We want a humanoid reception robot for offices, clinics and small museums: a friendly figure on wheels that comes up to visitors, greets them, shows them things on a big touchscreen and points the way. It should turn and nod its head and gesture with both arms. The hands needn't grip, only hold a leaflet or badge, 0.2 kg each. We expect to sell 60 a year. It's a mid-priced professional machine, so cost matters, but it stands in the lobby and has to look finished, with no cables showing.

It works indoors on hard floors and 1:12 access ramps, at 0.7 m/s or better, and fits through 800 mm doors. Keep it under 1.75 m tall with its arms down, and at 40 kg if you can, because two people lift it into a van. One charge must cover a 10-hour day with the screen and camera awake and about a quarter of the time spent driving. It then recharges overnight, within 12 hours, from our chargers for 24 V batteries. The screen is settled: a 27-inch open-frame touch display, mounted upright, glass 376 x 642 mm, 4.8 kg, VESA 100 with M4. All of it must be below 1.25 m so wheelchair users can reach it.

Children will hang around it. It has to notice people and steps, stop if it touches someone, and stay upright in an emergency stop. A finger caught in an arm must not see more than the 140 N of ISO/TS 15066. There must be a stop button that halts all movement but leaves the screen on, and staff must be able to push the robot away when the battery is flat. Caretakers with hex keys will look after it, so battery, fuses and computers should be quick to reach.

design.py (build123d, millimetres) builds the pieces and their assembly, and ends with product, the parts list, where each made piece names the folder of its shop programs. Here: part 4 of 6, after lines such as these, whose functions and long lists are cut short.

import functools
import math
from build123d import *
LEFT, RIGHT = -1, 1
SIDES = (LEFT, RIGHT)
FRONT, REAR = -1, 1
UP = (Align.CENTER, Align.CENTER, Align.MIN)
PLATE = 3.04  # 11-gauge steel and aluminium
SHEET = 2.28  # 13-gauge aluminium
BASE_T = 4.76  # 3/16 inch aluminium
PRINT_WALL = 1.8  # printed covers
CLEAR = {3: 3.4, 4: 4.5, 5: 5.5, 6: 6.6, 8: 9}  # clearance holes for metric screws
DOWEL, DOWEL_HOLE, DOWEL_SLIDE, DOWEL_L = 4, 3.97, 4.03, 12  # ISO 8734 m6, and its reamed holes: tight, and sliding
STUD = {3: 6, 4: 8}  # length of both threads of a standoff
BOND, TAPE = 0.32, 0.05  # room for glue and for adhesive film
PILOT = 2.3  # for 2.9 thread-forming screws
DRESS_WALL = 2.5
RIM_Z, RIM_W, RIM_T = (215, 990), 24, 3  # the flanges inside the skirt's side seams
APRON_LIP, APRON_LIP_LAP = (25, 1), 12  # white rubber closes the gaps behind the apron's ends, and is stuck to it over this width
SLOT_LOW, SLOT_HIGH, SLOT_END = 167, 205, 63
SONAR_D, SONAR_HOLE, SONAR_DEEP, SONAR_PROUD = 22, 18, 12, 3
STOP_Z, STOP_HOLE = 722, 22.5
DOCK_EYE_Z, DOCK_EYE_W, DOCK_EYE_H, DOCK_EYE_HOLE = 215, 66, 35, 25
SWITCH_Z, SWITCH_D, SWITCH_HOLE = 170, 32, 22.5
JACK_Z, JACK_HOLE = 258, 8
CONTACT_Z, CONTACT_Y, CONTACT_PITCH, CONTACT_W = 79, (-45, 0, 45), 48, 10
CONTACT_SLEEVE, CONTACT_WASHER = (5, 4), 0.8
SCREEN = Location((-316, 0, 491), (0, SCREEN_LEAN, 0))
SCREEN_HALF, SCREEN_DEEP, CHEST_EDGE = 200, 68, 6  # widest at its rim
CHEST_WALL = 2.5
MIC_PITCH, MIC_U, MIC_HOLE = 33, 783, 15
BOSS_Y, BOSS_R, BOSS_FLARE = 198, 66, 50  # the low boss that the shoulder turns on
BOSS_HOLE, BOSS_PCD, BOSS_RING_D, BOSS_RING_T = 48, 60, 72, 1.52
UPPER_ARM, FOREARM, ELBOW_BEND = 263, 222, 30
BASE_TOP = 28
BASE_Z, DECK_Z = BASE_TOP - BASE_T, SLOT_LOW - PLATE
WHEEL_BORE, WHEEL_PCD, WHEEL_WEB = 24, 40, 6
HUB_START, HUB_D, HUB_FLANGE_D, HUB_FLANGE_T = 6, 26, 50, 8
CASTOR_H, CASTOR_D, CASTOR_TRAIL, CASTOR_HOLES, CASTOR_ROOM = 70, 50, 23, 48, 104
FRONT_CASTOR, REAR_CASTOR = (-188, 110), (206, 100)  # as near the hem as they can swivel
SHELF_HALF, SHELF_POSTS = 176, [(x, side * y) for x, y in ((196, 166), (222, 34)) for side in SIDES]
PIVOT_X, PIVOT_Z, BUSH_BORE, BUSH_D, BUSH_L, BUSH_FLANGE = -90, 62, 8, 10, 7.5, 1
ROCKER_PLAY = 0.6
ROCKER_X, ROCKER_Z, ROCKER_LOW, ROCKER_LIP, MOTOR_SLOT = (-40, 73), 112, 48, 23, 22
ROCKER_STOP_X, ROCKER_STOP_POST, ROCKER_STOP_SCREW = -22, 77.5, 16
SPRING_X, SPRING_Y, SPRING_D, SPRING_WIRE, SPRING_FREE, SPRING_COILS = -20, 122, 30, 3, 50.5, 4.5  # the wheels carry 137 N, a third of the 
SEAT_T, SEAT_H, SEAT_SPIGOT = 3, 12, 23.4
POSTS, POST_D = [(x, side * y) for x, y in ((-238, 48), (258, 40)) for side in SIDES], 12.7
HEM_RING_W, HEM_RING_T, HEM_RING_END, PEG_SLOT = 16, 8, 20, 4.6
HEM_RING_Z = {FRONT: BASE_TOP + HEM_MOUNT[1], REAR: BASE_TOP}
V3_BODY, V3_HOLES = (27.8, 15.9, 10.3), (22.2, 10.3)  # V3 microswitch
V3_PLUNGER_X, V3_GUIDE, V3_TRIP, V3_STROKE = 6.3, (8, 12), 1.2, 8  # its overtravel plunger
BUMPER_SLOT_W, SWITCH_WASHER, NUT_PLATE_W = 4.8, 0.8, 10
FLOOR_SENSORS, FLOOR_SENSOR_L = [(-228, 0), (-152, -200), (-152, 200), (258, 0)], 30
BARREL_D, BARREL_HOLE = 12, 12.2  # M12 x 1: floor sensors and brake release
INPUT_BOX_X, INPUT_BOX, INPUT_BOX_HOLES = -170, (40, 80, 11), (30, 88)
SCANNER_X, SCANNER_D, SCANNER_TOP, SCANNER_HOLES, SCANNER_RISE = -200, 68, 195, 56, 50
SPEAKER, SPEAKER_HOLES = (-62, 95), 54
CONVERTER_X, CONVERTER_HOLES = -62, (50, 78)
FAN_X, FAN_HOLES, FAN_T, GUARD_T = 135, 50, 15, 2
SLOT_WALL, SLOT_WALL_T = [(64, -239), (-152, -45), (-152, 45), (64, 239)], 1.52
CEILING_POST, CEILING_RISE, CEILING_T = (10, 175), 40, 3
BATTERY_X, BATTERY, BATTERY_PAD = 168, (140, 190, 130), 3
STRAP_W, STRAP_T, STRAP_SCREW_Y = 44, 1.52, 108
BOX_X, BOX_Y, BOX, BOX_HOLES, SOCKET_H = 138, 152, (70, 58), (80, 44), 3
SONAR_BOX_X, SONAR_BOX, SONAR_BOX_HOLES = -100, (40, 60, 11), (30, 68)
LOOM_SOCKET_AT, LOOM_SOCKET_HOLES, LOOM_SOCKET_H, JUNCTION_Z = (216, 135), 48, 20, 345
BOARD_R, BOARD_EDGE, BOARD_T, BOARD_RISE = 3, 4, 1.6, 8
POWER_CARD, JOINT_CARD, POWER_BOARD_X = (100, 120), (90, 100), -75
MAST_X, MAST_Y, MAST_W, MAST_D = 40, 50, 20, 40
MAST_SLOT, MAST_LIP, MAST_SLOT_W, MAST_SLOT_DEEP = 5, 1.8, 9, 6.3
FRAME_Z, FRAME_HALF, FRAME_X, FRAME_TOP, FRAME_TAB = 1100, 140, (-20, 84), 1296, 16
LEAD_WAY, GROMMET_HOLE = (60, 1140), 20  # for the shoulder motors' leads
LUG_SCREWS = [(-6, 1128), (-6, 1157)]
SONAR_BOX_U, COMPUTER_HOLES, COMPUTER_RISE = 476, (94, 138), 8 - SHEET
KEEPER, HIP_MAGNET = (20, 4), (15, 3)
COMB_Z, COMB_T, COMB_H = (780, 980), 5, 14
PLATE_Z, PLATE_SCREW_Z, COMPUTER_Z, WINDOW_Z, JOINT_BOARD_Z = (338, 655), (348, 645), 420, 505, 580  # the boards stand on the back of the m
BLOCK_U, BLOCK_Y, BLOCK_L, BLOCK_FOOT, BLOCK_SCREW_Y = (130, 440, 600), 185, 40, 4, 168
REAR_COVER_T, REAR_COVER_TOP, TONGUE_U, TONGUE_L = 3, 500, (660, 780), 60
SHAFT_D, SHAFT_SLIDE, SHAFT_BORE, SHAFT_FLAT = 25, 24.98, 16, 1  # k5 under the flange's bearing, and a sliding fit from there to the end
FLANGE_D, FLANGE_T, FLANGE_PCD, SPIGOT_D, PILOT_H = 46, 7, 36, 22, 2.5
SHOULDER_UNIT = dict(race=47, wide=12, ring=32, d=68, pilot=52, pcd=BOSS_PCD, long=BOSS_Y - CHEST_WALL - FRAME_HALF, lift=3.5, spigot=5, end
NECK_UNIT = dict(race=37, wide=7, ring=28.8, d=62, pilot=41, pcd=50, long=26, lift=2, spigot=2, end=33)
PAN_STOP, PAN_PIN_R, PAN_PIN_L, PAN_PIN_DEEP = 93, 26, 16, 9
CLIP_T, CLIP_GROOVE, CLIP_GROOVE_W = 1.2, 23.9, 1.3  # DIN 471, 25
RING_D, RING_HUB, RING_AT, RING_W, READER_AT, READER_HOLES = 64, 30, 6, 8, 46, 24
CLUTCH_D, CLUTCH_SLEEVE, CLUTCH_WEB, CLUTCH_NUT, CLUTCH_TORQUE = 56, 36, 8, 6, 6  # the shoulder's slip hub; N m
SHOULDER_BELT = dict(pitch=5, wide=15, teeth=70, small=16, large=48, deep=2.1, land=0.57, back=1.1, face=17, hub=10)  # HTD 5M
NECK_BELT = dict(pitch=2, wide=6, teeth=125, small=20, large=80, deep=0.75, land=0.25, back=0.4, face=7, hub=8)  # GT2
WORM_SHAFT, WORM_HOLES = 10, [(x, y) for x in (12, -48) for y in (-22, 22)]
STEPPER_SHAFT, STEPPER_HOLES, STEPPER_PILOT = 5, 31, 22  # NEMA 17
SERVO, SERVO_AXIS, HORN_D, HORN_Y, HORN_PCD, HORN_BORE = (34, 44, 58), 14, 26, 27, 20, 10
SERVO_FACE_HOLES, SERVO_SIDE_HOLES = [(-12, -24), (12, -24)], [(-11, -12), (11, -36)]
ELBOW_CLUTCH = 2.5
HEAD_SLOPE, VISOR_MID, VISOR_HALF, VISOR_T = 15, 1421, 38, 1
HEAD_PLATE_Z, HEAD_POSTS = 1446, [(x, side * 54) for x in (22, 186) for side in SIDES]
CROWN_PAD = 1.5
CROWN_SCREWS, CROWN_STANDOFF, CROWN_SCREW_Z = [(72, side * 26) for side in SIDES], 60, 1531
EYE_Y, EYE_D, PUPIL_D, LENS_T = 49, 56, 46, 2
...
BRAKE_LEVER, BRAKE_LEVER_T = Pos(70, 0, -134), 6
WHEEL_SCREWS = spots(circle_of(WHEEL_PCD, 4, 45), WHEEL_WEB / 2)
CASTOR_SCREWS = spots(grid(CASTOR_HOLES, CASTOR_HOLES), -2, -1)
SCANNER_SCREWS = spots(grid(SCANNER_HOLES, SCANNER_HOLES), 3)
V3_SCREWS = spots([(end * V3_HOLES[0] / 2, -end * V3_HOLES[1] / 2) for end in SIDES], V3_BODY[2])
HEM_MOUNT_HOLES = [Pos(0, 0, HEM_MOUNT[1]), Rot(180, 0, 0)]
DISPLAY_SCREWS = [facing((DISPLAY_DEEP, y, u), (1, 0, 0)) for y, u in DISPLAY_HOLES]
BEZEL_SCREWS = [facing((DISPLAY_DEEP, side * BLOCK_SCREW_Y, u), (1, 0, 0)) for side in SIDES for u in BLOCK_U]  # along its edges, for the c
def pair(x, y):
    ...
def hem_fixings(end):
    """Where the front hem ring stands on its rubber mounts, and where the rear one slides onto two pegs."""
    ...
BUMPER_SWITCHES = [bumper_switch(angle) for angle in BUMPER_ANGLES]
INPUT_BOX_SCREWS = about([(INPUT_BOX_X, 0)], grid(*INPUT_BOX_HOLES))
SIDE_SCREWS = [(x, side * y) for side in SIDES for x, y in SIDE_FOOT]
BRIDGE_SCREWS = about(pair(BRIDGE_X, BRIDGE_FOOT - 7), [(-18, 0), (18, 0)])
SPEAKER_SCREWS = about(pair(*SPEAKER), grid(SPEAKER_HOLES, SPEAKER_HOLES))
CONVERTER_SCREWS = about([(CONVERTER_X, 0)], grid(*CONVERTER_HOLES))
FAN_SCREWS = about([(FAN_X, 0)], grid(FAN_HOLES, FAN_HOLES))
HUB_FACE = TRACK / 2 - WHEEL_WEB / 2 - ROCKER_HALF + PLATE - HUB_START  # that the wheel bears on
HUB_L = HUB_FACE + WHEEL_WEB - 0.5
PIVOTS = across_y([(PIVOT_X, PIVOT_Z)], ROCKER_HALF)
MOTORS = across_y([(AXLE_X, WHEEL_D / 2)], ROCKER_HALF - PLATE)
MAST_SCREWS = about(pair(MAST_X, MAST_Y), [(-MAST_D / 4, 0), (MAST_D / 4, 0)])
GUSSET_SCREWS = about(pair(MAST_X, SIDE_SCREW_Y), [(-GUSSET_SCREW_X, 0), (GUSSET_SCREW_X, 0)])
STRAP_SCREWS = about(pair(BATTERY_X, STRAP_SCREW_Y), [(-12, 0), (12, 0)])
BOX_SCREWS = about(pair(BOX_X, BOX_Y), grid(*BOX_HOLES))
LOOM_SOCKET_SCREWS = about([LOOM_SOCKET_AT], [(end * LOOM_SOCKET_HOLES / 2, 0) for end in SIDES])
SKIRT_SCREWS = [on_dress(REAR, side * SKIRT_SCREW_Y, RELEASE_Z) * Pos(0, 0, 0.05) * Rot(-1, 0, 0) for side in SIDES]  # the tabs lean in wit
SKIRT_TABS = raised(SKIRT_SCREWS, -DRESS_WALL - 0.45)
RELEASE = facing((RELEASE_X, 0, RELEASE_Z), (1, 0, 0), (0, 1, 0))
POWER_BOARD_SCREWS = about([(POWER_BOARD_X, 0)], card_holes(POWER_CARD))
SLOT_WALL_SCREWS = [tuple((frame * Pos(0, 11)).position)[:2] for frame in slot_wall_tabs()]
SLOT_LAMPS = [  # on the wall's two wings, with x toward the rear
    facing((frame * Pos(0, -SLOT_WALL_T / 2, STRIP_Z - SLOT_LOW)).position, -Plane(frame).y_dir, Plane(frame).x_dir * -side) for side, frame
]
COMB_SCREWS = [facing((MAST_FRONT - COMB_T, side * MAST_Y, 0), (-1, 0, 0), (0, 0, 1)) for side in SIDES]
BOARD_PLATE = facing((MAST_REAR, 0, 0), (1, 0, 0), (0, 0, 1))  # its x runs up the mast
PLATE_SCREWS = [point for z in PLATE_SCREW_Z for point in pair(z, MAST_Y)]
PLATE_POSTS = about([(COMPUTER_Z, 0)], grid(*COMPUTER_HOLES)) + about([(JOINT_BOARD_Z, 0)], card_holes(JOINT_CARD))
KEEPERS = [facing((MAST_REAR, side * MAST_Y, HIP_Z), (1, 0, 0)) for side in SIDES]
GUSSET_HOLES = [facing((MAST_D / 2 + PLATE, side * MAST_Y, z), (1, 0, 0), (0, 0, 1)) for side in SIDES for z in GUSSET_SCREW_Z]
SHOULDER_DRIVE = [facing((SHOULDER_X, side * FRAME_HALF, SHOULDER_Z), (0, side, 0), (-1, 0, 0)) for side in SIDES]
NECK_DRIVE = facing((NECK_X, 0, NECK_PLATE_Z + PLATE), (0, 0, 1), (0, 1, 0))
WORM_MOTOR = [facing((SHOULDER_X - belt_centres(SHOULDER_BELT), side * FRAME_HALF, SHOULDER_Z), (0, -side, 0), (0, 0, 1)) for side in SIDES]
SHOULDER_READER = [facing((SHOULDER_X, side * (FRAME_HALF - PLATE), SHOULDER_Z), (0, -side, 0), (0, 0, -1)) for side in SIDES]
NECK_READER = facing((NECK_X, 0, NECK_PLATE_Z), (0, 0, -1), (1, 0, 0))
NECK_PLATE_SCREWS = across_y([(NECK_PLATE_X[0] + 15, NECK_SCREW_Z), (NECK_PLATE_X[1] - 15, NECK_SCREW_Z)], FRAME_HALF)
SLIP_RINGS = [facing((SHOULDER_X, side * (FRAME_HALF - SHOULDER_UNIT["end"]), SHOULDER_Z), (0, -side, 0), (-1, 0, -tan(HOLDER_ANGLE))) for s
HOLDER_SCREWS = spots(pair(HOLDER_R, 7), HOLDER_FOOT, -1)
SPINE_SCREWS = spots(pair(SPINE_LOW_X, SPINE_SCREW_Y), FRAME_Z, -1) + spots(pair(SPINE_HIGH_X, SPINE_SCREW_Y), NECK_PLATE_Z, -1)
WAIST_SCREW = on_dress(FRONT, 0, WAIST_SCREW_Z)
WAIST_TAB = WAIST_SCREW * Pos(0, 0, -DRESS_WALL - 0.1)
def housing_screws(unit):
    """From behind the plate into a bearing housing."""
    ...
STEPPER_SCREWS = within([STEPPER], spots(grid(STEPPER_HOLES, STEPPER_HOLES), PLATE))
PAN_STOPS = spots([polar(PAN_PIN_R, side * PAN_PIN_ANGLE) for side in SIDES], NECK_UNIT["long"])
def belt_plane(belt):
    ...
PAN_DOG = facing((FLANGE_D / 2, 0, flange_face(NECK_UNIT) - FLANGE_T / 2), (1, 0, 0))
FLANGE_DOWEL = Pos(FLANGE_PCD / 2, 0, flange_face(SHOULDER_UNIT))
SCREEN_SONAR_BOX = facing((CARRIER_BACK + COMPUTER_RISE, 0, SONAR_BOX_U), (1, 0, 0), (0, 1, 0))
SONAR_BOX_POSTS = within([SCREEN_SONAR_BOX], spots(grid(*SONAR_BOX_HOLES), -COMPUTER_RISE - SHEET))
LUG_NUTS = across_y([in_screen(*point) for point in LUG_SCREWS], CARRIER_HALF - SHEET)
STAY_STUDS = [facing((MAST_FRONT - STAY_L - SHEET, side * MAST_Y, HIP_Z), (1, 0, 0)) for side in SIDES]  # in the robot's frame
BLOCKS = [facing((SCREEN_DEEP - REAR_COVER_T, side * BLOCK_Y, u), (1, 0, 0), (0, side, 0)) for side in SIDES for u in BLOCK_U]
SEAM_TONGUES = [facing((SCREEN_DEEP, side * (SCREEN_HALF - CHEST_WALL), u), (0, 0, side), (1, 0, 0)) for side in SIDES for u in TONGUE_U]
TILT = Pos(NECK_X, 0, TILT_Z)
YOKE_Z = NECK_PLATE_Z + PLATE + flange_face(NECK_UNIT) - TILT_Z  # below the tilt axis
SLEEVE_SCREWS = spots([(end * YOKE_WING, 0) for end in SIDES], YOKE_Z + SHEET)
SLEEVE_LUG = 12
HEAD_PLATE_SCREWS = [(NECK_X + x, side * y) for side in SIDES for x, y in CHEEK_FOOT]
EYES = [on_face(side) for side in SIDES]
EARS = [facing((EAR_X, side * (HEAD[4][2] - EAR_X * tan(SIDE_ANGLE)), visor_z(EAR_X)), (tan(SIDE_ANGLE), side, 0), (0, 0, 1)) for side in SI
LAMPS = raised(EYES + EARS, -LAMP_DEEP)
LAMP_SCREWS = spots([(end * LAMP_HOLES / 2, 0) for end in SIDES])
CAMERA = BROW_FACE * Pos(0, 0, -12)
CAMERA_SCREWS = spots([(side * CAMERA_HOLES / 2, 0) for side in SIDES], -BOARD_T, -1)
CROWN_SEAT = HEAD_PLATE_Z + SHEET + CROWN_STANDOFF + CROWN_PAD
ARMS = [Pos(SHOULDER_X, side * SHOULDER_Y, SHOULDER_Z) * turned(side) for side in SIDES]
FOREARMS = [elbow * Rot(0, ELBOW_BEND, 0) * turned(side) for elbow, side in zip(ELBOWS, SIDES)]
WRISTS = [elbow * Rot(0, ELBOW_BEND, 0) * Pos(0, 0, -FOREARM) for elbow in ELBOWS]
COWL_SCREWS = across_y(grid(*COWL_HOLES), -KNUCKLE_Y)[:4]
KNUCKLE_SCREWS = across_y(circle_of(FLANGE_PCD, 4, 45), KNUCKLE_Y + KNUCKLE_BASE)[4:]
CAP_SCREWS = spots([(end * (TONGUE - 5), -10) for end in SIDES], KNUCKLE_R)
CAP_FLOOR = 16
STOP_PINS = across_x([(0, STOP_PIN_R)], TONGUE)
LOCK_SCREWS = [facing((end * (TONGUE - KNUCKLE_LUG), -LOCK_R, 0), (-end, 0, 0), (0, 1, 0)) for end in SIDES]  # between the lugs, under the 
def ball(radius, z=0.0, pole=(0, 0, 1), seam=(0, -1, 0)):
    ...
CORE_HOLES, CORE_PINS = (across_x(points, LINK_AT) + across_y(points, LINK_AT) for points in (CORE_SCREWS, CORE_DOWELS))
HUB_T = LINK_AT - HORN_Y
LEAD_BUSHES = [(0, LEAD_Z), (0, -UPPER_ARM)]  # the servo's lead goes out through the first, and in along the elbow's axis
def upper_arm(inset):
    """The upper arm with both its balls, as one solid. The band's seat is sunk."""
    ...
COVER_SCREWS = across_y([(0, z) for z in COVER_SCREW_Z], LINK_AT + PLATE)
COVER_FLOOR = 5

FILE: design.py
@functools.cache
def make_upper_arm_cover():
    gap = TONGUE + CHEEK_GAP
    with BuildPart() as cover:
        add(upper_arm(0))
        add(upper_arm(PRINT_WALL), mode=Mode.SUBTRACT)
        with Locations(*COVER_SCREWS[2:]):
            Cylinder(5, ARM_R - BAND_T - LINK_AT - PLATE - 1, align=UP)
        with BuildSketch(Plane.YZ), Locations((0, ELBOW_ARCH[1] - UPPER_ARM)):  # land along the elbow's arch
            Circle(ELBOW_ARCH[0] + PRINT_WALL)
            Rectangle(2 * gap, 60, align=(Align.CENTER, Align.MIN), mode=Mode.INTERSECT)
        land = extrude(amount=60, both=True, mode=Mode.PRIVATE) & upper_arm(PRINT_WALL / 2)
        add(land - Solid.make_cylinder(ARM_LOW_R - ARCH_LAND, UPPER_ARM, Plane.XY.offset(-UPPER_ARM)))
        add(block(-60, 60, 0.05, 60, 60, -UPPER_ARM - 60), mode=Mode.INTERSECT)
        for plane, (radius, along), z, way in ((Plane.XZ, SHOULDER_ARCH, 0, -1), (Plane.YZ, ELBOW_ARCH, -UPPER_ARM, 1)):
            with BuildSketch(plane):  # a clevis at each end
                with Locations((0, z + way * along)):
                    Circle(radius)
                    Rectangle(2 * radius, 80, align=(Align.CENTER, Align.MIN if way < 0 else Align.MAX))
                    Rectangle(2 * gap, 200, mode=Mode.INTERSECT)
            extrude(amount=60, both=True, mode=Mode.SUBTRACT)
        bore(raised(COVER_SCREWS[2:], 20), 6.2, 20 - COVER_FLOOR)
        bore(raised(COVER_SCREWS[2:], COVER_FLOOR), CLEAR[3], COVER_FLOOR)
    return cover.part


@functools.cache
def make_arm_band():
    """Half of the band that ties the two covers and hides their screws."""
    with BuildPart() as band:
        with BuildSketch(Plane.XY.offset(BAND_Z)):
            Circle(ARM_R)
            Circle(ARM_R - BAND_T, mode=Mode.SUBTRACT)
            with Locations((0.05, 0)):
                Rectangle(ARM_R, 2 * ARM_R, align=(Align.MIN, Align.CENTER), mode=Mode.INTERSECT)
        extrude(amount=BAND_W / 2 - 0.2, both=True)
    return band.part


TANG = (SERVO[0], 20, 32)
TANG_SCREWS = across_x([(0, z) for z in TANG_SCREW_Z], SERVO[0] / 2)


@functools.cache
def make_forearm_link():
    with BuildPart() as link:
        with BuildSketch():
            add(outline((-16, -5, 4), (16, -5, 4), (16, -50), (9, 4 - FOREARM, 3), (-9, 4 - FOREARM, 3), (-16, -50)))
            with Locations(*SERVO_SIDE_HOLES, *[(0, z) for z in TANG_SCREW_Z]):
                Circle(CLEAR[3] / 2, mode=Mode.SUBTRACT)
            with Locations((0, -105)):
                SlotOverall(90, 10, rotation=90, mode=Mode.SUBTRACT)
        extrude(amount=SHEET)
    return link.part


def forearm(inset):
    """The forearm with its tongue, as one solid."""
    slab = block(-60, 60, inset - TONGUE, TONGUE - inset, -60, 60)
    cone = Solid.make_cone(WRIST_R - inset, FOREARM_R - inset, FOREARM - inset, Plane((0, 0, inset - FOREARM), (0, -1, 0), (0, 0, 1)))
    tongue, cheeks = (ball(radius, 0, (0, 1, 0), (0, 0, 1)) for radius in (ELBOW_R - inset, ELBOW_R + FOREARM_GAP + inset))
    return (tongue & slab).fuse(cone - (cheeks - slab))


FOREARM_FLOOR, TIE_FLOOR = 6, 4


def forearm_cover(tie):
    """The half on +y. Its tie boss takes the screw's head or its thread."""
    reach = WRIST_R + (FOREARM_R - WRIST_R) * (FOREARM + TIE_Z) / FOREARM - 1
    boss = facing((0, 0, TIE_Z), (0, 1, 0))
    with BuildPart() as cover:
        add(forearm(0))
        add(forearm(PRINT_WALL), mode=Mode.SUBTRACT)
        with Locations(*SERVO_FACE[2:]):
            Cylinder(4.8, TONGUE - SERVO[1] / 2 - 1, align=UP)
        with Locations(boss):
            Cylinder(4.8, reach, align=UP)
        add(block(-60, 60, 0.05, 60, 60, -FOREARM - 1), mode=Mode.INTERSECT)
        with Locations((0, 0, -FOREARM)):  # the palm's tang passes here
            Box(TANG[0] + 0.6, TANG[1] + 0.6, 2 * PRINT_WALL + 1, mode=Mode.SUBTRACT)
        bore([facing((0, TONGUE, 0), (0, 1, 0))], HORN_D + 2, 4)
        bore(raised(SERVO_FACE[2:], 10), 6.2, 10 - FOREARM_FLOOR)
        bore(raised(SERVO_FACE[2:], FOREARM_FLOOR), CLEAR[3], FOREARM_FLOOR)
        if tie == "head":
            bore(raised([boss], 40), 6.2, 40 - TIE_FLOOR)
            bore(raised([boss], TIE_FLOOR), CLEAR[3], TIE_FLOOR)
        else:
            bore(behind([boss], 0), PILOT, 12)
    return cover.part


@functools.cache
def make_forearm_cover_inner():
    return forearm_cover("head")


@functools.cache
def make_forearm_cover_outer():
    return forearm_cover("thread")


# ---------------------------------------------------------------- Hands. A finger's joint lies at its origin, along x, and it runs down z

PIN_HOLE, PIN_REAMER = FINGER_PIN - 0.08, FINGER_PIN - 0.03  # printed, and reamed for a grooved pin


def finger_roots(side):
    """The root joints of the four fingers and the thumb, in the wrist's frame."""
    flip = turned(side)
    x, y, z = THUMB_AT
    thumb = Pos(x, side * y, z) * Rot(-side * THUMB_SPLAY, 0, 0) * Rot(0, 0, -90)
    return within([Rot(0, 0, side * HAND_YAW)], [Pos(x, side * KNUCKLE_AT[0], KNUCKLE_AT[1]) * flip for x in FINGER_X] + [thumb])


def finger_places(side):
    """For each digit, the places of its three segments."""
    digits = []
    for root, curls in zip(finger_roots(side), [*FINGER_CURL, THUMB_CURL]):
        places, joint = [], root
        for curl, long in zip(curls, PHALANX):
            places.append(joint * Rot(-curl, 0, 0))
            joint = places[-1] * Pos(0, 0, -long)
        digits.append(places)
    return digits


def palm(inset):
    """The wall under the tang is four times as thick as the others."""
    rows = [(PALM[0][0] - 4 * inset, *PALM[0][1:]), *PALM[1:-1], (PALM[-1][0] + inset, *PALM[-1][1:])]
    corners = lambda z, x0, x1, y0, y1: [(x, y, z, 8 - inset) for x, y in ((x0 + inset, y0 + inset), (x1 - inset, y0 + inset), (x1 - inset, y1 - inset), (x0 + inset, y1 - inset))]
    return Solid.make_loft([rounded(corners(*row)).outer_wire() for row in rows]).rotate(Axis.Z, HAND_YAW)


@functools.cache
def make_palm_right():
    roots = finger_roots(RIGHT)
    with BuildPart() as hand:
        add(palm(0))
        with Locations((0, 0, PALM[0][0])):  # tang
            Box(TANG[0], TANG[1], TANG[2], align=UP)
        for root, stem in zip(roots, [(0, 12)] * 4 + [polar(20, 20)]):  # lugs for the digits
            with BuildSketch(Plane(root * Location(Plane.YZ))):
                SlotCenterPoint((stem[0] / 2, stem[1] / 2), (0, 0), 2 * FINGER_R - 1)
            extrude(amount=FINGER_LUG / 2, both=True)
        add(palm(PRINT_WALL), mode=Mode.SUBTRACT)
        bore([Pos(0, 0, TANG[2])], 10, TANG[2] + 12)  # lets the powder out
        bore(within([Pos(0, 0, FOREARM)], TANG_SCREWS), PILOT, 9)
        bore([root * facing((FINGER_LUG / 2, 0, 0), (1, 0, 0)) for root in roots], PIN_HOLE, FINGER_LUG)
    return hand.part


def make_palm_left():
    with BuildPart() as hand:
        add(make_palm_right())
        mirror(about=Plane.XZ, mode=Mode.REPLACE)
    return hand.part


def phalanx(long, tip=False):
    """A segment with a fork at its root, and a lug or a rounded tip at its end."""
    fork, room = FINGER_LUG + 2 * FINGER_PLAY, FINGER_R + FINGER_PLAY
    with BuildPart() as part:
        with BuildSketch(Plane.YZ):
            if tip:
                Circle(FINGER_R)
                with Locations((-1, -long)):
                    Circle(FINGER_R - 2)
                make_hull()
            else:
                with Locations((0, -long / 2)):
                    SlotCenterToCenter(long, 2 * FINGER_R, rotation=90)
        extrude(amount=FINGER_W / 2, both=True)
        fillet(part.faces().filter_by(Plane.YZ).edges(), 3.5)
        with BuildSketch(Plane.YZ):  # fork
            Circle(room)
            add(outline((-12, 12), (12, 12), (12, -5), (-12, -9)))
        extrude(amount=fork / 2, both=True, mode=Mode.SUBTRACT)
        if not tip:
            for end in SIDES:  # lug
                with BuildSketch(Plane.YZ.offset(end * FINGER_LUG / 2)):
                    with Locations((0, -long)):
                        Circle(room)
                    add(outline((-12, -long - 12), (12, -long - 12), (12, 5 - long), (-12, 9 - long)))
                extrude(amount=end * FINGER_W, mode=Mode.SUBTRACT)
        bore([facing((FINGER_W / 2, 0, z), (1, 0, 0)) for z in ((0,) if tip else (0, -long))], PIN_HOLE, FINGER_W)
    return part.part


@functools.cache
def make_first_phalanx():
    return phalanx(PHALANX[0])


@functools.cache
def make_second_phalanx():
    return phalanx(PHALANX[1])


@functools.cache
def make_fingertip():
    return phalanx(PHALANX[2], tip=True)


# ---------------------------------------------------------------- Where the pieces go. Of a pair the left comes first; a fastener's z points out of the work

HUBS = raised(MOTORS, HUB_START)
WHEELS = raised(HUBS, HUB_FACE + WHEEL_WEB / 2)
CASTORS = spots(pair(*FRONT_CASTOR) + pair(*REAR_CASTOR), CASTOR_H)
CASTOR_TOP = CASTOR_H + PLATE
SPRINGS = spots(pair(SPRING_X, SPRING_Y), ROCKER_Z + PLATE + SEAT_T)
SEATS = raised(SPRINGS, -SEAT_T) + spots(pair(SPRING_X, SPRING_Y), DECK_Z, -1)
SCANNER = Pos(SCANNER_X, 0, CASTOR_TOP + SCANNER_RISE)
INPUT_MODULE = Pos(INPUT_BOX_X, 0, BASE_TOP)
RIMS = {end: [Pos(x, 0) * turned(side) * Location(Plane.YZ.offset(-RIM_T / 2)) for side in SIDES] for end, x in RIM_X.items()}
DEPTH_SENSOR = SCREEN * DEPTH_EYE_AT * Pos(0, 0, -CHEST_WALL - TAPE)
GUSSETS = [Pos(MAST_X, 0, SLOT_LOW) * turned(side) for side in SIDES]
COMBS = [Pos(0, 0, z) for z in COMB_Z]
TRAY = Pos(BATTERY_X, 0, SLOT_LOW)
CONVERTER, WHEEL_DRIVER, NAVIGATION = Pos(CONVERTER_X, 0, BASE_TOP), Pos(BOX_X, LEFT * BOX_Y, SLOT_LOW), Pos(BOX_X, RIGHT * BOX_Y, SLOT_LOW)
SONAR_BOXES = [facing((SONAR_BOX_X, 0, DECK_Z), (0, 0, -1), (1, 0, 0)), SCREEN * SCREEN_SONAR_BOX]
POWER_BOARD = Pos(POWER_BOARD_X, 0, SLOT_LOW + BOARD_RISE)
COMPUTER, JOINT_BOARD = BOARD_PLATE * Pos(COMPUTER_Z, 0, SHEET), BOARD_PLATE * Pos(JOINT_BOARD_Z, 0, SHEET + COMPUTER_RISE)
BOARD_POSTS, PLATE_HOLES = spots(POWER_BOARD_SCREWS, SLOT_LOW), within([BOARD_PLATE], spots(PLATE_SCREWS))
CONTACTS = [on_dress(REAR, y, CONTACT_Z) for y in CONTACT_Y]
CONTACT_STUDS = within(CONTACTS, spots(pair(0, CONTACT_PITCH / 2)))
CONTACT_SPACER, NUT_SAG = 1.4, 0.3  # a nut bears on the hollow side of the shell with its rim
CONTACT_BACKS = behind(CONTACT_STUDS, CONTACT_SLEEVE[1] - CONTACT_SPACER)  # screw, strip, sleeve, washers and nut clamp metal on metal
CONTACT_NUTS = [back * Pos(0, 0, CONTACT_WASHER * (2 + k % 2)) for k, back in enumerate(CONTACT_BACKS)]  # the upper stud takes the lead
JUNCTION = behind([on_dress(REAR, 0, JUNCTION_Z)], DRESS_WALL + NUT_SAG)[0]
SEAM_SCREWS = within([SCREEN], seam_screws(LEFT) + seam_screws(RIGHT))
STOP_BUTTON, MAIN_SWITCH, DOCK_EYE, JACK = (on_dress(REAR, 0, z) for z in (STOP_Z, SWITCH_Z, DOCK_EYE_Z, JACK_Z))
CHEST_HOLES = within([SCREEN], [place for place, d in chest_front_holes() if d == SONAR_HOLE])
REAR_COVER = SCREEN * facing((SCREEN_DEEP - REAR_COVER_T, 0, 0), (1, 0, 0), (0, 0, 1))
ELBOW_HORNS = raised(ARMS, -UPPER_ARM)
LEAD_CLIPS = within(ARMS, across_y([LEAD_CLIP_AT], LINK_AT + PLATE)[1:])
LIFT_PIVOTS = within(ARMS, across_x([(0, 0)], TONGUE))
LIFT_BUSH_TOP = LINK_AT - TONGUE + PLATE + BUSH_FLANGE
DIGITS = [within([wrist], digit) for wrist, side in zip(WRISTS, SIDES) for digit in finger_places(side)]
KNUCKLE_PIN = 80


def belt_drive(name, frames, unit, belt, shaft, flat):
    """The places of one kind of belt drive: bearings, encoder ring, pulleys and the pulleys' set screws."""
    plane = within(frames, [belt_plane(belt)])
    pinions, rings = within(plane, [Pos(belt_centres(belt), 0)]), raised(frames, -RING_AT - RING_W / 2)
    seat, (hub, large), (boss, small) = SHAFT_D / 2 - SHAFT_FLAT, pulley_hub(belt, "large"), pulley_hub(belt, "small")
    rings_at = within(frames, [Pos(0, 0, -PILOT_H), Pos(0, 0, unit["long"] - unit["wide"])])
    return {
        f"{name} housing": frames,
        f"{name} housing screw": within(frames, housing_screws(unit)),
        f"{name} bearing outer": rings_at,
        f"{name} bearing inner": rings_at,
        f"{name} shaft": frames,
        f"{name} circlip": raised(frames, -PILOT_H - CLIP_T),
        f"{name} encoder ring": rings,
        f"{name} belt": plane,
        f"{name} pulley": plane,
        f"{name} pulley screw": raised(within(plane, [large]), seat + 6 - hub),
        f"{name} pinion": pinions,
        f"{name} pinion screw": raised(within(pinions, [small]), shaft / 2 - flat + (6 if shaft > 6 else 5) - boss),
        f"{name} motor shaft": within(frames, [Pos(belt_centres(belt), 0) * Rot(180, 0, 0)]),
    }


PLACES = {
    # Running gear
    "Side frame nut": spots(SIDE_SCREWS, BASE_TOP + PLATE),
    "Deck nut": spots(GUSSET_SCREWS, DECK_Z - PLATE, -1),
    "Side frame screw": spots(SIDE_SCREWS, BASE_Z, -1),
    "Wheel motor": MOTORS,
    "Wheel motor shaft": MOTORS,
    "Gearbox screw": raised(within(MOTORS, GEARBOX_SCREWS), PLATE),
    "Brake cable end": within(MOTORS, [BRAKE_LEVER]),
    "Hub key": MOTORS,
    "Wheel hub": HUBS,
    "Hub washer": raised(HUBS, HUB_L),
    "Hub lock washer": raised(HUBS, HUB_L + 1.5),
    "Hub screw": raised(HUBS, HUB_L + 1.5 + 1.8),
    "Wheel": WHEELS,
    "Wheel screw": within(WHEELS, WHEEL_SCREWS),
    "Bridge screw": spots(BRIDGE_SCREWS, BASE_TOP + PLATE),
    "Castor plate": CASTORS,
    "Castor fork": CASTORS,
    "Castor wheel": CASTORS,
    "Castor screw": within(CASTORS, CASTOR_SCREWS),
    "Castor nut": behind(within(CASTORS, CASTOR_SCREWS), 2 + PLATE),
    "Shelf post": spots(SHELF_POSTS, BASE_TOP),
    "Shelf screw": spots(SHELF_POSTS, BASE_Z, -1) + spots(SHELF_POSTS, CASTOR_TOP),
    "Pivot bush": raised(PIVOTS, ROCKER_PLAY),
    "Pivot screw": raised(PIVOTS, 10),
    "Pivot nut": behind(PIVOTS, PLATE),
    "Rocker stop": spots([(ROCKER_STOP_X, 0)], BASE_TOP),
    "Stop foot screw": spots([(ROCKER_STOP_X, 0)], BASE_Z, -1),
    "Rocker stop screw": spots([(ROCKER_STOP_X, 0)], BASE_TOP + ROCKER_STOP_POST + ROCKER_STOP_SCREW),
    "Spring seat": SEATS,
    "Seat screw": raised(SEATS, SEAT_H),
    "Rocker spring": SPRINGS,
    # On the base plate
    "Deck post": spots(POSTS, BASE_TOP),
    "Post screw": spots(POSTS, BASE_Z, -1) + spots(POSTS, SLOT_LOW),
    "Speaker": spots(pair(*SPEAKER), BASE_TOP),
    "Speaker screw": spots(SPEAKER_SCREWS, BASE_TOP + 2),
    "Converter screw": spots(CONVERTER_SCREWS, BASE_TOP + 2),
    "Fan screw": spots(FAN_SCREWS, BASE_TOP + FAN_T + GUARD_T),
    "Scanner standoff": raised(within([SCANNER], SCANNER_SCREWS), -3 - SCANNER_RISE),
    "Scanner screw": within([SCANNER], SCANNER_SCREWS),
    "Hem peg": spots(hem_fixings(REAR), BASE_Z),
    "Floor sensor": spots(FLOOR_SENSORS, BASE_Z, -1),
    "Floor sensor nut": spots(FLOOR_SENSORS, BASE_TOP),
    "Bumper switch": BUMPER_SWITCHES,
    "Switch nut plate": raised(BUMPER_SWITCHES, V3_BODY[2]),
    "Bumper switch washer": behind(within(BUMPER_SWITCHES, V3_SCREWS), V3_BODY[2] + BASE_T),
    "Bumper switch screw": behind(within(BUMPER_SWITCHES, V3_SCREWS), V3_BODY[2] + BASE_T + SWITCH_WASHER),
    "Input module screw": spots(INPUT_BOX_SCREWS, BASE_TOP + 2),
    # On the deck
    "Brake release": [RELEASE],
    "Release nut": behind([RELEASE], PLATE),
    "Mast post": spots(pair(MAST_X, MAST_Y), SLOT_LOW),
    "Mast screw": spots(MAST_SCREWS, DECK_Z, -1) + spots(MAST_SCREWS, FRAME_Z + PLATE),
    "Mast gusset": GUSSETS,
    "Slot nut": raised(within(GUSSETS, GUSSET_HOLES), -PLATE - MAST_LIP) + raised(within(COMBS, COMB_SCREWS), -COMB_T - MAST_LIP) + raised(PLATE_HOLES, -MAST_LIP),
    "Board plate screw": raised(PLATE_HOLES, SHEET),
    "Computer standoff": within([BOARD_PLATE], spots(PLATE_POSTS)),
    "Computer screw": within([BOARD_PLATE], spots(PLATE_POSTS, SHEET + COMPUTER_RISE + BOARD_T)),
    "Sonar controller": SONAR_BOXES,
    "Controller standoff": within([SCREEN], SONAR_BOX_POSTS),
    "Controller screw": within(SONAR_BOXES, spots(grid(*SONAR_BOX_HOLES), 2)),
    "Loom socket screw": spots(LOOM_SOCKET_SCREWS, SLOT_LOW + 2),
    "Slot lamp": raised(within([Pos(0, 0, SLOT_LOW)], SLOT_LAMPS), TAPE),
    "Cable comb": COMBS,
    "Comb screw": within(COMBS, COMB_SCREWS),
    "Gusset screw": within(GUSSETS, GUSSET_HOLES),
    "Deck screw": spots(GUSSET_SCREWS, SLOT_LOW + PLATE),
    "Strap nut": spots(STRAP_SCREWS, DECK_Z, -1),
    "Strap screw": spots(STRAP_SCREWS, SLOT_LOW + 2 * STRAP_T),
    "Case screw": spots(BOX_SCREWS, SLOT_LOW + 2),

    "Board standoff": BOARD_POSTS,
    "Board screw": raised(BOARD_POSTS, BOARD_RISE + BOARD_T),
    "Slot wall screw": spots(SLOT_WALL_SCREWS, SLOT_LOW + SLOT_WALL_T),
    "Ceiling post": spots(pair(*CEILING_POST), SLOT_LOW),
    "Ceiling post screw": spots(pair(*CEILING_POST), DECK_Z, -1),
    "Ceiling screw": spots(pair(*CEILING_POST), SLOT_LOW + CEILING_RISE + CEILING_T),
    # Skirt
    "Hem screw": spots(hem_fixings(FRONT), BASE_Z, -1),
    "Hem mount": spots(hem_fixings(FRONT), BASE_TOP),
    "Hem washer": spots(hem_fixings(FRONT), HEM_RING_Z[FRONT] + HEM_RING_T),
    "Hem ring screw": spots(hem_fixings(FRONT), HEM_RING_Z[FRONT] + HEM_RING_T + 0.8),
    "Apron lip": [Pos(APRON_LIP_X + APRON_LIP[0] / 2, 0) * turned(side) for side in SIDES],
    "Front seam flange": RIMS[FRONT],
    "Rear seam flange": RIMS[REAR],
    "Seam peg": [facing((RIM_X[FRONT] - RIM_T / 2, side * y, z), (-1, 0, 0)) for side in SIDES for y, z in rim_pegs()],
    "Skirt nut": behind(SKIRT_TABS, PLATE),
    "Skirt screw": SKIRT_SCREWS,
    "Waist nut": behind([WAIST_TAB], PLATE),
    "Waist screw": [WAIST_SCREW],
    "Keeper": KEEPERS,
    "Hip magnet": raised(KEEPERS, KEEPER[1]),
    "Skirt sonar": [place for place, _ in skirt_holes(FRONT)],
    "Stop button": [STOP_BUTTON],
    "Main switch": [MAIN_SWITCH],
    "Panel nut": behind([STOP_BUTTON, MAIN_SWITCH], DRESS_WALL + NUT_SAG),
    "Dock receiver": [DOCK_EYE],
    "Charging jack": [JACK],
    "Jack nut": behind([JACK], DRESS_WALL + NUT_SAG / 4),
    "Contact spacer": CONTACT_STUDS,
    "Contact sleeve": behind(CONTACT_BACKS, 0),
    "Charging contact": raised(CONTACTS, CONTACT_SPACER),
    "Contact screw": raised(CONTACT_STUDS, CONTACT_SPACER + PLATE),
    "Contact washer": CONTACT_BACKS,
    "Ring terminal": raised(within(CONTACT_BACKS[1::2], [Rot(0, 0, 180)]), CONTACT_WASHER),
    "Contact lock washer": raised(CONTACT_NUTS, -CONTACT_WASHER),
    "Contact nut": CONTACT_NUTS,
    # Chest
    **belt_drive("Shoulder", SHOULDER_DRIVE, SHOULDER_UNIT, SHOULDER_BELT, WORM_SHAFT, SHAFT_FLAT),
    "Shoulder dog screw": within(SHOULDER_DRIVE, [belt_plane(SHOULDER_BELT) * DOG_SCREW]),
    "Slip hub": within(SHOULDER_DRIVE, [belt_plane(SHOULDER_BELT)]),
    "Flange dowel": raised(within(SHOULDER_DRIVE, [FLANGE_DOWEL]), -FLANGE_T),
    "Slip ring rotor": SLIP_RINGS,
    "Slip ring stator": SLIP_RINGS,
    "Slip ring holder": SLIP_RINGS,
    "Holder screw": raised(within(SLIP_RINGS, HOLDER_SCREWS), PLATE),
    "Shoulder motor": WORM_MOTOR,
    "Shoulder motor screw": within(WORM_MOTOR, spots(WORM_HOLES, PLATE)),
    **belt_drive("Neck", [NECK_DRIVE], NECK_UNIT, NECK_BELT, STEPPER_SHAFT, SHAFT_FLAT / 2),
    "Pan stop pin": raised(within([NECK_DRIVE], PAN_STOPS), -PAN_PIN_DEEP),
    "Pan dog pin": raised([NECK_DRIVE * PAN_DOG], -PAN_PIN_DEEP),
    "Neck motor screw": STEPPER_SCREWS,
    "Encoder reader": [*SHOULDER_READER, NECK_READER],
    "Reader screw": raised(within([*SHOULDER_READER, NECK_READER], READER_SCREWS), 11),
    "Grommet": across_y([LEAD_WAY], FRAME_HALF),
    "Neck plate nut": behind(NECK_PLATE_SCREWS, 2 * PLATE),
    "Neck plate screw": NECK_PLATE_SCREWS,
    "Spine screw": SPINE_SCREWS,
    "Spine insert": raised(SEAM_SCREWS, -CHEST_WALL - 0.2),
    "Seam screw": SEAM_SCREWS,
    "Boss ring": raised(SHOULDER_DRIVE, BOSS_Y - FRAME_HALF),
    "Back cover screw": within(SHOULDER_DRIVE, spots(circle_of(BOSS_PCD, 4), BOSS_Y - FRAME_HALF + BOSS_RING_T)),
    "Cover magnet": behind([magnet_seat(side) for side in SIDES], 0),
    "Collar magnet": [magnet_seat(side) for side in SIDES],
    # Screen
    "Chest sonar": CHEST_HOLES,
    "Microphone bar": [SCREEN * facing((CHEST_WALL + TAPE, 0, MIC_U), (-1, 0, 0), (0, 1, 0))],
    "Antenna": [SCREEN * facing((CHEST_WALL + TAPE, side * 100, 720), (1, 0, 0), (0, 1, 0)) for side in SIDES],
    "Display screw": raised(within([SCREEN], DISPLAY_SCREWS), SHEET),
    "Lug nut": behind(within([SCREEN], LUG_NUTS), 0),
    "Lug screw": across_y(LUG_SCREWS, FRAME_HALF),
    "Stay stud": STAY_STUDS,
    "Screen stay": raised(STAY_STUDS, SHEET),
    "Stay screw": raised(KEEPERS, KEEPER[1] - 0.1),
    "Cover block": within([SCREEN], BLOCKS),
    "Bezel washer": raised(within([SCREEN], BEZEL_SCREWS), BLOCK_FOOT),
    "Bezel screw": raised(within([SCREEN], BEZEL_SCREWS), BLOCK_FOOT + 0.8),
    "Seam tongue": within([SCREEN], SEAM_TONGUES),
    "Rear cover screw": raised(within([SCREEN], BLOCKS[:2] + BLOCKS[3:5]), REAR_COVER_T),
    # Neck and head
    "Yoke screw": within([TILT], spots(circle_of(FLANGE_PCD, 4, 45), YOKE_Z + SHEET)),
    "Tilt servo screw": raised(within([TILT], SERVO_FACE), SHEET),
    "Sleeve nut": behind(within([TILT], SLEEVE_SCREWS), SHEET),
    "Sleeve screw": raised(within([TILT], SLEEVE_SCREWS), SLEEVE_LUG),
    "Head cheek": [TILT * turned(side) for side in SIDES],
    "Cheek screw": raised(within([TILT], HORN), SHEET),
    "Cheek nut": spots(HEAD_PLATE_SCREWS, HEAD_PLATE_Z - SHEET, -1),
    "Head plate screw": spots(HEAD_PLATE_SCREWS, HEAD_PLATE_Z + SHEET),
    "Head post screw": spots(HEAD_POSTS, HEAD_PLATE_Z + SHEET),
    "Crown nut": spots(CROWN_SCREWS, HEAD_PLATE_Z, -1),
    "Crown standoff": spots(CROWN_SCREWS, HEAD_PLATE_Z + SHEET),
    "Crown washer": spots(CROWN_SCREWS, CROWN_SEAT - CROWN_PAD),
    "Crown screw": spots(CROWN_SCREWS, CROWN_SCREW_Z),
    "Lamp board": LAMPS,
    "Lamp screw": raised(within(LAMPS, LAMP_SCREWS), BOARD_T),
    "Eye lens": raised(EYES, -VISOR_T - TAPE),
    "Pupil": raised(EYES, LENS_T - VISOR_T),
    "Ear rim": raised(EARS, TAPE),
    "Ear lens": raised(EARS, EAR_H - LENS_T + 2 * TAPE),
    "Camera screw": within([CAMERA], CAMERA_SCREWS),
    # Arms
    "Shoulder cowl": ARMS,
    "Knuckle": ARMS,
    "Cowl screw": raised(within(ARMS, COWL_SCREWS), COWL_WEB),
    "Knuckle screw": within(ARMS, KNUCKLE_SCREWS),
    "Shoulder cap": ARMS,
    "Cap screw": raised(within(ARMS, CAP_SCREWS), CAP_FLOOR),
    "Stop pin": raised(within(ARMS, STOP_PINS), -KNUCKLE_LUG),
    "Lock screw": within(ARMS, LOCK_SCREWS),
    "Friction washer": LIFT_PIVOTS,
    "Lift bush": behind(raised(LIFT_PIVOTS, LIFT_BUSH_TOP), 0),
    "Lift washer": raised(LIFT_PIVOTS, LIFT_BUSH_TOP),
    "Disc spring": raised(LIFT_PIVOTS, LIFT_BUSH_TOP + LIFT_WASHER),
    "Lift screw": raised(LIFT_PIVOTS, LIFT_SHOULDER),
    "Shoulder link": within(ARMS, [Location(Plane.YZ.offset(x)) for x in (-LINK_AT - PLATE, LINK_AT)]),
    "Arm core": ARMS,
    "Core screw": raised(within(ARMS, CORE_HOLES), PLATE),
    "Core dowel": raised(within(ARMS, CORE_PINS), 4 - DOWEL_L),
    "Elbow link": within(ARMS, [Location(Plane.XZ.offset(y)) for y in (LINK_AT, -LINK_AT - PLATE)]),
    "Lead bush": within(ARMS, across_y(LEAD_BUSHES, LINK_AT + PLATE)[2:]),
    "Lead clip": LEAD_CLIPS,
    "Lead clip screw": raised(LEAD_CLIPS, 2 * LEAD_CLIP_T),
    "Upper arm cover": within(ARMS, [turned(side) for side in SIDES]),
    "Arm cover screw": raised(within(ARMS, COVER_SCREWS), COVER_FLOOR),
    "Arm band": within(ARMS, [turned(side) for side in SIDES]),
    "Elbow servo": FOREARMS,
    "Elbow servo horn": ELBOW_HORNS,
    "Horn spacer": within(ELBOW_HORNS, across_y([(0, 0)], HORN_Y)),
    "Horn screw": raised(within(ELBOW_HORNS, HORN), HUB_T + PLATE),
    "Forearm link": within(FOREARMS, [turned(side) * Location(Plane.YZ.offset(SERVO[0] / 2)) for side in SIDES]),
    "Forearm link screw": raised(within(FOREARMS, SERVO_SIDE), SHEET),
    "Tang screw": raised(within(FOREARMS, TANG_SCREWS), SHEET),
    "Forearm cover inner": within(FOREARMS, [turned(LEFT)]),
    "Forearm cover outer": FOREARMS,
    "Forearm cover screw": raised(within(FOREARMS, SERVO_FACE), FOREARM_FLOOR),
    "Tie screw": within(FOREARMS, [facing((0, -TIE_FLOOR, TIE_Z), (0, -1, 0))]),
    # Hands
    "First phalanx": [digit[0] for digit in DIGITS],
    "Second phalanx": [digit[1] for digit in DIGITS],
    "Fingertip": [digit[2] for digit in DIGITS],
    "Finger pin": within([place for digit in DIGITS for place in digit[1:]], [facing((-FINGER_W / 2, 0, 0), (1, 0, 0))]),
    "Thumb pin": within([digit[0] for digit in DIGITS[4::5]], [facing((-FINGER_W / 2, 0, 0), (1, 0, 0))]),
    "Knuckle pin": [wrist * Rot(0, 0, side * HAND_YAW) * facing((sum(FINGER_X) / 4 - KNUCKLE_PIN / 2, side * KNUCKLE_AT[0], KNUCKLE_AT[1]), (1, 0, 0)) for wrist, side in zip(WRISTS, SIDES)],
}


# ---------------------------------------------------------------- What the pieces are

WHITE, TEAL, SMOKED, OPAL = "#f1f1ef paint", "#1b8494 paint", "#17181a plastic", "#e8fbfc plastic"
MADE = {
    ("ABS", WHITE): ["Apron", "Front skirt", "Rear skirt", "Chest front", "Back cover left", "Back cover right", "Screen rear cover"],
    ("ABS", "white plastic"): ["Front hem ring", "Rear hem ring", "Slot ceiling", "Front seam flange", "Rear seam flange"],
    ("PA12", WHITE): [
        "Neck sleeve", "Head lower", "Head upper", "Shoulder cowl", "Shoulder cap", "Upper arm cover", "Forearm cover inner", "Forearm cover outer",
        "Palm left", "Palm right", "First phalanx", "Second phalanx", "Fingertip",
    ],
    ("PA12", TEAL): ["Collar", "Arm band", "Ear rim"],
    ("PA12", "white plastic"): ["Cover block", "Seam tongue", "Back spine", "Slip ring holder", "Hip rib left", "Hip rib right", "Cable comb", "Seam peg"],
    ("acrylic", SMOKED): ["Visor", "Pupil", "Camera window"],
    ("acrylic", OPAL): ["Eye lens", "Ear lens"],
    ("foam", "black foam"): ["Battery pad"],
    ("mild steel S235", "dark grey paint"): ["Castor bridge", "Castor shelf", "Rocker"],
    ("aluminium 5052-H32", WHITE): ["Deck", "Slot wall"],
    ("aluminium 5052-H32", "aluminium"): [
        "Base plate", "Side frame left", "Side frame right", "Battery tray", "Mast gusset", "Board plate", "Chest frame", "Neck plate", "Boss ring", "Screen carrier",
        "Neck yoke", "Head cheek", "Head plate", "Shoulder link", "Elbow link", "Forearm link", "Switch nut plate",
    ],
    ("aluminium 6061-T6", "aluminium"): ["Wheel hub", "Deck post", "Shelf post", "Ceiling post", "Screen stay", "Rocker stop", "Shoulder housing", "Neck housing", "Knuckle", "Arm core", "Horn spacer"],
    ("aluminium 6063-T6", "aluminium"): ["Mast post"],
    ("steel C45", "blackened steel"): ["Shoulder shaft", "Neck shaft"],
    ("acetal (POM)", "white plastic"): ["Spring seat"],
    ("spring steel", "spring steel"): ["Rocker spring"],
    ("brass C260", "nickel"): ["Charging contact"],
    ("FR4", "green"): ["Power board", "Joint board", "Lamp board"],
}
STANDARD = {  # machine screws go in with thread locker, except those that touch ABS, which it would craze
    "CLINCH M3": ["Sleeve nut", "Cheek nut"],
    "CLINCH M4": ["Strap nut", "Waist nut", "Crown nut"],
    "CLINCH M5": ["Side frame nut", "Deck nut", "Skirt nut", "Neck plate nut", "Lug nut"],
    "CLINCH M6": ["Castor nut"],
    "ISO4026 M3x5": ["Neck pinion screw"],
    "ISO4026 M4x6": ["Shoulder pulley screw", "Shoulder pinion screw", "Neck pulley screw"],
    "ISO4026 M4x10": ["Shoulder dog screw"],
    "ISO4762 M3x20": ["Cap screw"],
    "ISO4762 M4x16": ["Knuckle screw"],
    "ISO7380 M3x6": ["Speaker screw", "Converter screw", "Case screw", "Board screw", "Slot wall screw", "Neck motor screw", "Computer screw", "Cheek screw", "Head plate screw",
                     "Controller screw", "Loom socket screw", "Cowl screw", "Input module screw"],
    "ISO7380 M3x8": ["Scanner screw", "Tilt servo screw", "Arm cover screw", "Forearm link screw"],
    "ISO7380 M3x10": ["Back cover screw", "Horn screw", "Forearm cover screw"],
    "ISO7380 M3x16": ["Seat screw", "Reader screw", "Sleeve screw"],
    "ISO7380 M3x20": ["Fan screw", "Bumper switch screw"],
    "ISO7380 M4x6": ["Lead clip screw"],
    "ISO7380 M4x8": ["Bridge screw", "Yoke screw", "Hem screw"],
    "ISO7380 M4x10": ["Strap screw", "Waist screw", "Shoulder housing screw", "Neck housing screw", "Display screw", "Core screw"],
    "ISO7380 M4x12": ["Bezel screw", "Hem ring screw"],
    "ISO7380 M4x30": ["Crown screw"],
    "ISO7380 M5x8": ["Gusset screw", "Board plate screw"],
    "ISO7380 M5x10": ["Side frame screw", "Skirt screw", "Comb screw", "Shoulder motor screw", "Neck plate screw", "Lug screw"],
    "ISO7380 M5x12": ["Gearbox screw", "Wheel screw", "Post screw", "Shelf screw", "Deck screw", "Ceiling post screw", "Ceiling screw"],
    "ISO7380 M5x16": ["Hub screw", "Mast screw"],
    "ISO7380 M6x10": ["Castor screw"],
    "ISO7380 M6x12": ["Stop foot screw"],
    "ISO10642 M3x8": ["Seam screw"],
    "ISO10642 M3x16": ["Contact screw"],
    "ISO10642 M5x50": ["Stay screw"],
    "STUD M5x10": ["Stay stud"],
    "TAPPING 2.9x9.5": ["Rear cover screw", "Head post screw", "Lamp screw", "Camera screw", "Tang screw"],
    "TAPPING 2.9x13": ["Tie screw", "Spine screw", "Holder screw"],
    "ISO4032 M3": ["Contact nut"],
    "ISO7040 M6": ["Pivot nut"],
    "ISO7089 M4": ["Bezel washer", "Hem washer"],
    "INSERT M3x6": ["Spine insert"],
    "STANDOFF M3x8": ["Computer standoff", "Controller standoff"],
    "MAGNET 10x1.5": ["Cover magnet", "Collar magnet"],
    "MAGNET 15x3": ["Hip magnet"],
    "BEARING 6005": ["Shoulder bearing outer", "Shoulder bearing inner"],
    "BEARING 6805": ["Neck bearing outer", "Neck bearing inner"],
}


def bought(name, material, finish, grams, tapped_holes=None, **more):
    return {"bought": name, "material": material, "finish": finish, "grams": grams, **({"threads": tapped_holes} if tapped_holes else {}), **more}


def standoff(d, length, grams, material="brass"):
    return bought(f"male-female hexagon standoff M{d} x {length} + {STUD[d]}", material, material, grams, standoff_threads(d, length))


def shoulder_screw(length, grams):
    return bought(f"ISO 7379 shoulder screw 8 x {length}", "steel", "blackened steel", grams, threads([Pos(0, 0, -length)], 6, 11, True))


def pulley(belt, size, shaft, grams):
    hub, _ = pulley_hub(belt, size)
    kind = "HTD 5M" if belt is SHOULDER_BELT else "GT2"
    name = f"{kind} toothed pulley, {belt[size]} teeth, one flange, for a belt {belt['wide']} wide, bored {shaft}" + " with a flat" * (shaft == WORM_SHAFT)
    return bought(name, "aluminium", "aluminium", grams, threads(pulley_screws(belt, size), 4 if shaft > 6 else 3, hub - shaft / 2))


WHEEL_DRIVE = "brushless planetary gear motor 24 V 60 W, 30:1, 100 rpm, 4.6 N m, with Hall sensors, encoder and a spring-applied brake of 0.08 N m (24 V 6 W) with a release lever"
WORM_DRIVE = "worm gear motor 24 V 25 W, 30 rpm, 3 N m, self-locking"
NECK_STEPPER = "stepper motor NEMA 17, 40 long, 1.2 A, 0.4 N m"
SLIP_PULLEY = f"HTD 5M toothed pulley, 48 teeth, one flange, for a belt 15 wide, on a friction slip hub set to {CLUTCH_TORQUE} N m, bored 25"
SLIP_RING = "capsule slip ring 12.5 mm, six rings of 2 A, 48 V, with a rubber sleeve on its rotor"
BUS_SERVO = "bus servo 24 V, 272:1 steel gears, 3 N m rated, 8 N m and 2.1 A at stall, hollow spindle with idler"
ELBOW_SERVO = f"bus servo 24 V, 272:1 steel gears, 3 N m rated, overload clutch of {ELBOW_CLUTCH} N m ahead of its output sensor, with its lead through the hollow spindle and idler"
CASTOR = "swivel castor 50 x 20, grey rubber, 70 high, four holes on 48, 40 kg"
SERVO_THREADS, HORN_THREADS = threads(SERVO_FACE + SERVO_SIDE, 3, 7), threads(HORN, 3, 4.4)
BARREL_THREAD = threads([Pos()], BARREL_D, 16, True, 1)
BARREL_NUT = bought("panel nut M12x1, 17 across flats", "brass", "nickel", 4, threads([Pos(0, 0, 4)], BARREL_D, 4, False, 1))
CIRCLIP = bought("shaft circlip DIN 471 25 x 1.2, groove 23.9 x 1.3", "spring steel", "blackened steel", 1.8, flexible=True)
ENCODER_RING = bought("magnetic encoder ring 64 x 25, two tracks, with a hub for bonding", "aluminium", "dark grey", 55)
SONAR = bought("ultrasonic transducer 40 kHz, 16 mm, in a rubber sleeve with a lip", "rubber", "black rubber", 6)
PAN_PIN = bought("hardened dowel pin 4 m6 x 16, steel, ISO 8734", "steel", "steel", 1.6)
SHORT_PIN = bought("hardened dowel pin 4 m6 x 12, steel, ISO 8734", "steel", "steel", 1.2)
GROOVED_PIN = bought("grooved pin 3 x 18, grooved over its length, ISO 8740", "stainless steel 304", "stainless steel", 1)  # its grooves are not drawn
BOUGHT = {
    "Wheel motor": bought(WHEEL_DRIVE, "steel", "black paint", 1800, threads(GEARBOX_SCREWS, 5, 10) + threads([BRAKE_LEVER], 4, BRAKE_LEVER_T)),
    "Brake release": bought("push-button Bowden control, M12x1, stroke 5, latching (push on, push off), with a signal contact", "PA6", "grey plastic", 22, BARREL_THREAD),
    "Release nut": BARREL_NUT,
    "Brake cable end": bought("screw-in Bowden cable end M4, for a 4 mm sheath or a 1.5 mm wire", "brass", "nickel", 3, threads([Pos()], 4, BRAKE_LEVER_T, True)),
    "Wheel motor shaft": bought(WHEEL_DRIVE, "steel", "steel", 90, threads([Pos(0, 0, GEARBOX_OUT)], 5, 14)),
    "Hub key": bought("parallel key DIN 6885 A 5 x 5 x 16", "steel", "steel", 3),
    "Hub washer": bought("penny washer 5.3 x 20 x 1.5", "steel", "zinc steel", 3.4),
    "Hub lock washer": bought("wedge-lock washer pair 5.4 x 9 x 1.8", "steel", "zinc steel", 0.5),
    "Wheel": bought("drive wheel 150 x 40, rubber tread on a nylon centre, bore 24, four holes on 40", "rubber", "dark grey rubber", 480),
    "Castor plate": bought(CASTOR, "zinc steel", "zinc steel", 86),
    "Castor fork": bought(CASTOR, "zinc steel", "zinc steel", 93),
    "Castor wheel": bought(CASTOR, "rubber", "grey", 33),
    "Pivot bush": bought("dry flange bearing 8 / 10 x 7.5", "PA6", "dark grey plastic", 0.45),
    "Hem peg": SHORT_PIN,
    "Pivot screw": shoulder_screw(10, 11),
    "Rocker stop screw": shoulder_screw(ROCKER_STOP_SCREW, 14),
    "Scanner standoff": standoff(3, SCANNER_RISE, 11),
    "Board standoff": standoff(3, BOARD_RISE, 1.8),
    "Crown standoff": standoff(4, CROWN_STANDOFF, 7, "aluminium"),
    "Slot nut": bought("slot nut M5 for slot 5, with a spring ball", "steel", "zinc steel", 2, threads([Pos(0, 0, 0.8)], 5, 4.5)),
    "Speaker": bought("loudspeaker 64 mm, 8 ohm 5 W", "steel", "black", 110),
    "Converter": bought("DC-DC converter 24 V to 12 V, 8 A, short-circuit proof, potted", "aluminium", "aluminium", 270),
    "Fan": bought("fan 60 x 15, 12 V 1.5 W", "PBT-GF30", "black plastic", 35),
    "Fan guard": bought("finger guard for a 60 mm fan", "ABS", "black plastic", 4),
    "Grommet": bought("rubber grommet for a 20 mm hole in 3 mm sheet", "rubber", "black rubber", 1.6),
    "Laser scanner": bought("laser scanner, 25 m, 12 V 3 W", "ABS", "#1b8494 plastic", 190),
    "Battery": bought(
        "lithium battery 24 V 40 Ah (7S8P, 21700 cells) in a hard ABS case, with thermistor, 40 A fuse, a 40 A protection board with soft start and switch input, and a fused charge port that does not feed back",
        "ABS", "black plastic", 5000,
    ),
    "Battery strap": bought("nylon webbing strap 44 wide with a quick-release buckle, and a drilled steel plate sewn into each end", "PA6", "black plastic", 75),
    "Wheel driver": bought("two-channel brushless motor driver 24 V 2 x 10 A, CAN, with enable input, logic supply and two brake outputs", "aluminium", "black anodised aluminium", 180),
    "Navigation computer": bought("navigation computer 12 V 6 W with inertial sensor, CAN, digital inputs and switched 12 V outputs", "aluminium", "black anodised aluminium", 200),
    "Sonar controller": bought("ultrasonic ranging controller, eight channels with burst drivers and echo amplifiers, 12 V 0.5 W, CAN in and out", "ABS", "black plastic", 30),
    "Input module": bought("input module, eight channels with sensor supply, 12 V 0.3 W, CAN", "ABS", "black plastic", 36),
    "Floor sensor": bought("infrared sensor M12x1 with background suppression, set to 45 mm, 12 V 0.1 W, on while it sees the floor", "PBT-GF30", "black plastic", 6, BARREL_THREAD),
    "Floor sensor nut": BARREL_NUT,
    "Depth sensor": bought("time-of-flight depth sensor, 8 x 8 zones over 60 degrees, 12 V 0.4 W, CAN", "PC", "black plastic", 5),
    "Bumper switch": bought(
        f"sealed snap-action microswitch V3 with a lead, NC, with a telescopic overtravel plunger that trips at {V3_TRIP} of its {V3_STROKE} mm and resets 0.3 mm back", "PBT-GF30", "black plastic", 12,
    ),
    "Bumper switch washer": bought("large or penny washer ISO7093 M3, 9 x 0.8, zinc steel", "steel", "zinc steel", 0.35),
    "Hem mount": bought("rubber buffer mount 15 x 20 M4, two tapped holes, 40 Shore A, 3 N/mm sideways", "rubber", "black rubber", 8, threads(HEM_MOUNT_HOLES, 4, 4)),
    "Apron lip": bought("white EPDM sealing strip 25 x 1, self-adhesive along one edge, cut to length", "rubber EPDM", "#f1f1ef rubber", 4.5),
    "Loom socket": bought("keyed 16-way socket with latch, 9 A a way, on a flange", "PA6", "black plastic", 14),
    "Junction block": bought("self-adhesive junction block, 16 ways of 9 A, with a cable grip", "PA6", "black plastic", 12),
    "Slot lamp": bought("white LED strip 12 V 0.8 W, 260 long, in a self-adhesive opal sleeve", "silicone", OPAL, 14),
    "Keeper": bought("steel disc for magnets, 20 x 4, countersunk for M5", "steel", "zinc steel", 8.5),
    "Skirt sonar": SONAR,
    "Chest sonar": SONAR,
    "Stop button": bought("emergency stop button 22 mm, 32 mm head, twist release, two separate NC contacts with positive opening, 24 V 3 A", "PC", "#c4262e plastic", 45, threads([Pos()], 22, 14, True, 1)),
    "Main switch": bought("latching main switch 22 mm, 24 V 3 A", "PA6", "black plastic", 40, threads([Pos()], 22, 14, True, 1)),
    "Panel nut": bought("slotted ring or lock nut M22x1, knurled, 28 x 3.5", "brass", "nickel", 6, threads([Pos(0, 0, 3.5)], 22, 3.5, False, 1)),
    "Dock receiver": bought("infrared docking receiver and range sensor 5 V behind a black window", "PC", "#111113 plastic", 18),
    "Charging jack": bought("DC panel socket 5.5 x 2.1, M8x1, 30 V 5 A", "brass", "nickel", 4, threads([Pos()], 8, 8, True, 1)),
    "Jack nut": bought("panel nut M8x1, 10 across flats", "brass", "nickel", 0.6, threads([Pos(0, 0, 2)], 8, 2, False, 1)),
    "Contact spacer": bought("rubber washer 5 x 9, 1.6 thick when free", "rubber", "grey rubber", 0.08),
    "Contact sleeve": bought("brass spacer 3.2 x 5 x 4", "brass", "nickel", 0.4),
    "Contact washer": bought("brass washer 3.2 x 9 x 0.8", "brass", "nickel", 0.4),
    "Ring terminal": bought("ring terminal M3 for 1 mm2", "copper", "tin", 0.5),
    "Contact lock washer": bought("conical lock washer DIN 6796, 3.2 x 7", "spring steel", "zinc steel", 0.15),
    "Shoulder circlip": CIRCLIP,
    "Neck circlip": CIRCLIP,
    "Shoulder encoder ring": ENCODER_RING,
    "Neck encoder ring": ENCODER_RING,
    "Encoder reader": bought("absolute magnetic read head 5 V, SSI", "PA6", "black plastic", 10),
    "Shoulder pulley": bought(SLIP_PULLEY, "aluminium", "aluminium", 125),
    "Slip hub": bought(SLIP_PULLEY, "steel", "blackened steel", 260, threads(pulley_screws(SHOULDER_BELT, "large"), 4, pulley_hub(SHOULDER_BELT, "large")[0] - SHAFT_D / 2)),
    "Slip ring rotor": bought(SLIP_RING, "rubber", "black rubber", 3),
    "Slip ring stator": bought(SLIP_RING, "ABS", "black plastic", 5),
    "Flange dowel": SHORT_PIN,
    "Shoulder pinion": pulley(SHOULDER_BELT, "small", WORM_SHAFT, 28),
    "Neck pulley": pulley(NECK_BELT, "large", SHAFT_D, 50),
    "Neck pinion": pulley(NECK_BELT, "small", STEPPER_SHAFT, 6),
    "Shoulder belt": bought("timing belt HTD 5M, 15 wide, endless, 350 long, 70 teeth", "rubber", "black rubber", 20),
    "Neck belt": bought("timing belt GT2, 6 wide, endless, 250 long, 125 teeth", "rubber", "black rubber", 3),
    "Shoulder motor": bought(WORM_DRIVE, "aluminium", "aluminium", 620, threads(spots(WORM_HOLES), 5, 9)),
    "Shoulder motor shaft": bought(WORM_DRIVE, "steel", "steel", 40),
    "Neck motor": bought(NECK_STEPPER, "steel", "black paint", 270, threads(spots(grid(STEPPER_HOLES, STEPPER_HOLES)), 3, 4.5)),
    "Neck motor shaft": bought(NECK_STEPPER, "steel", "steel", 10),
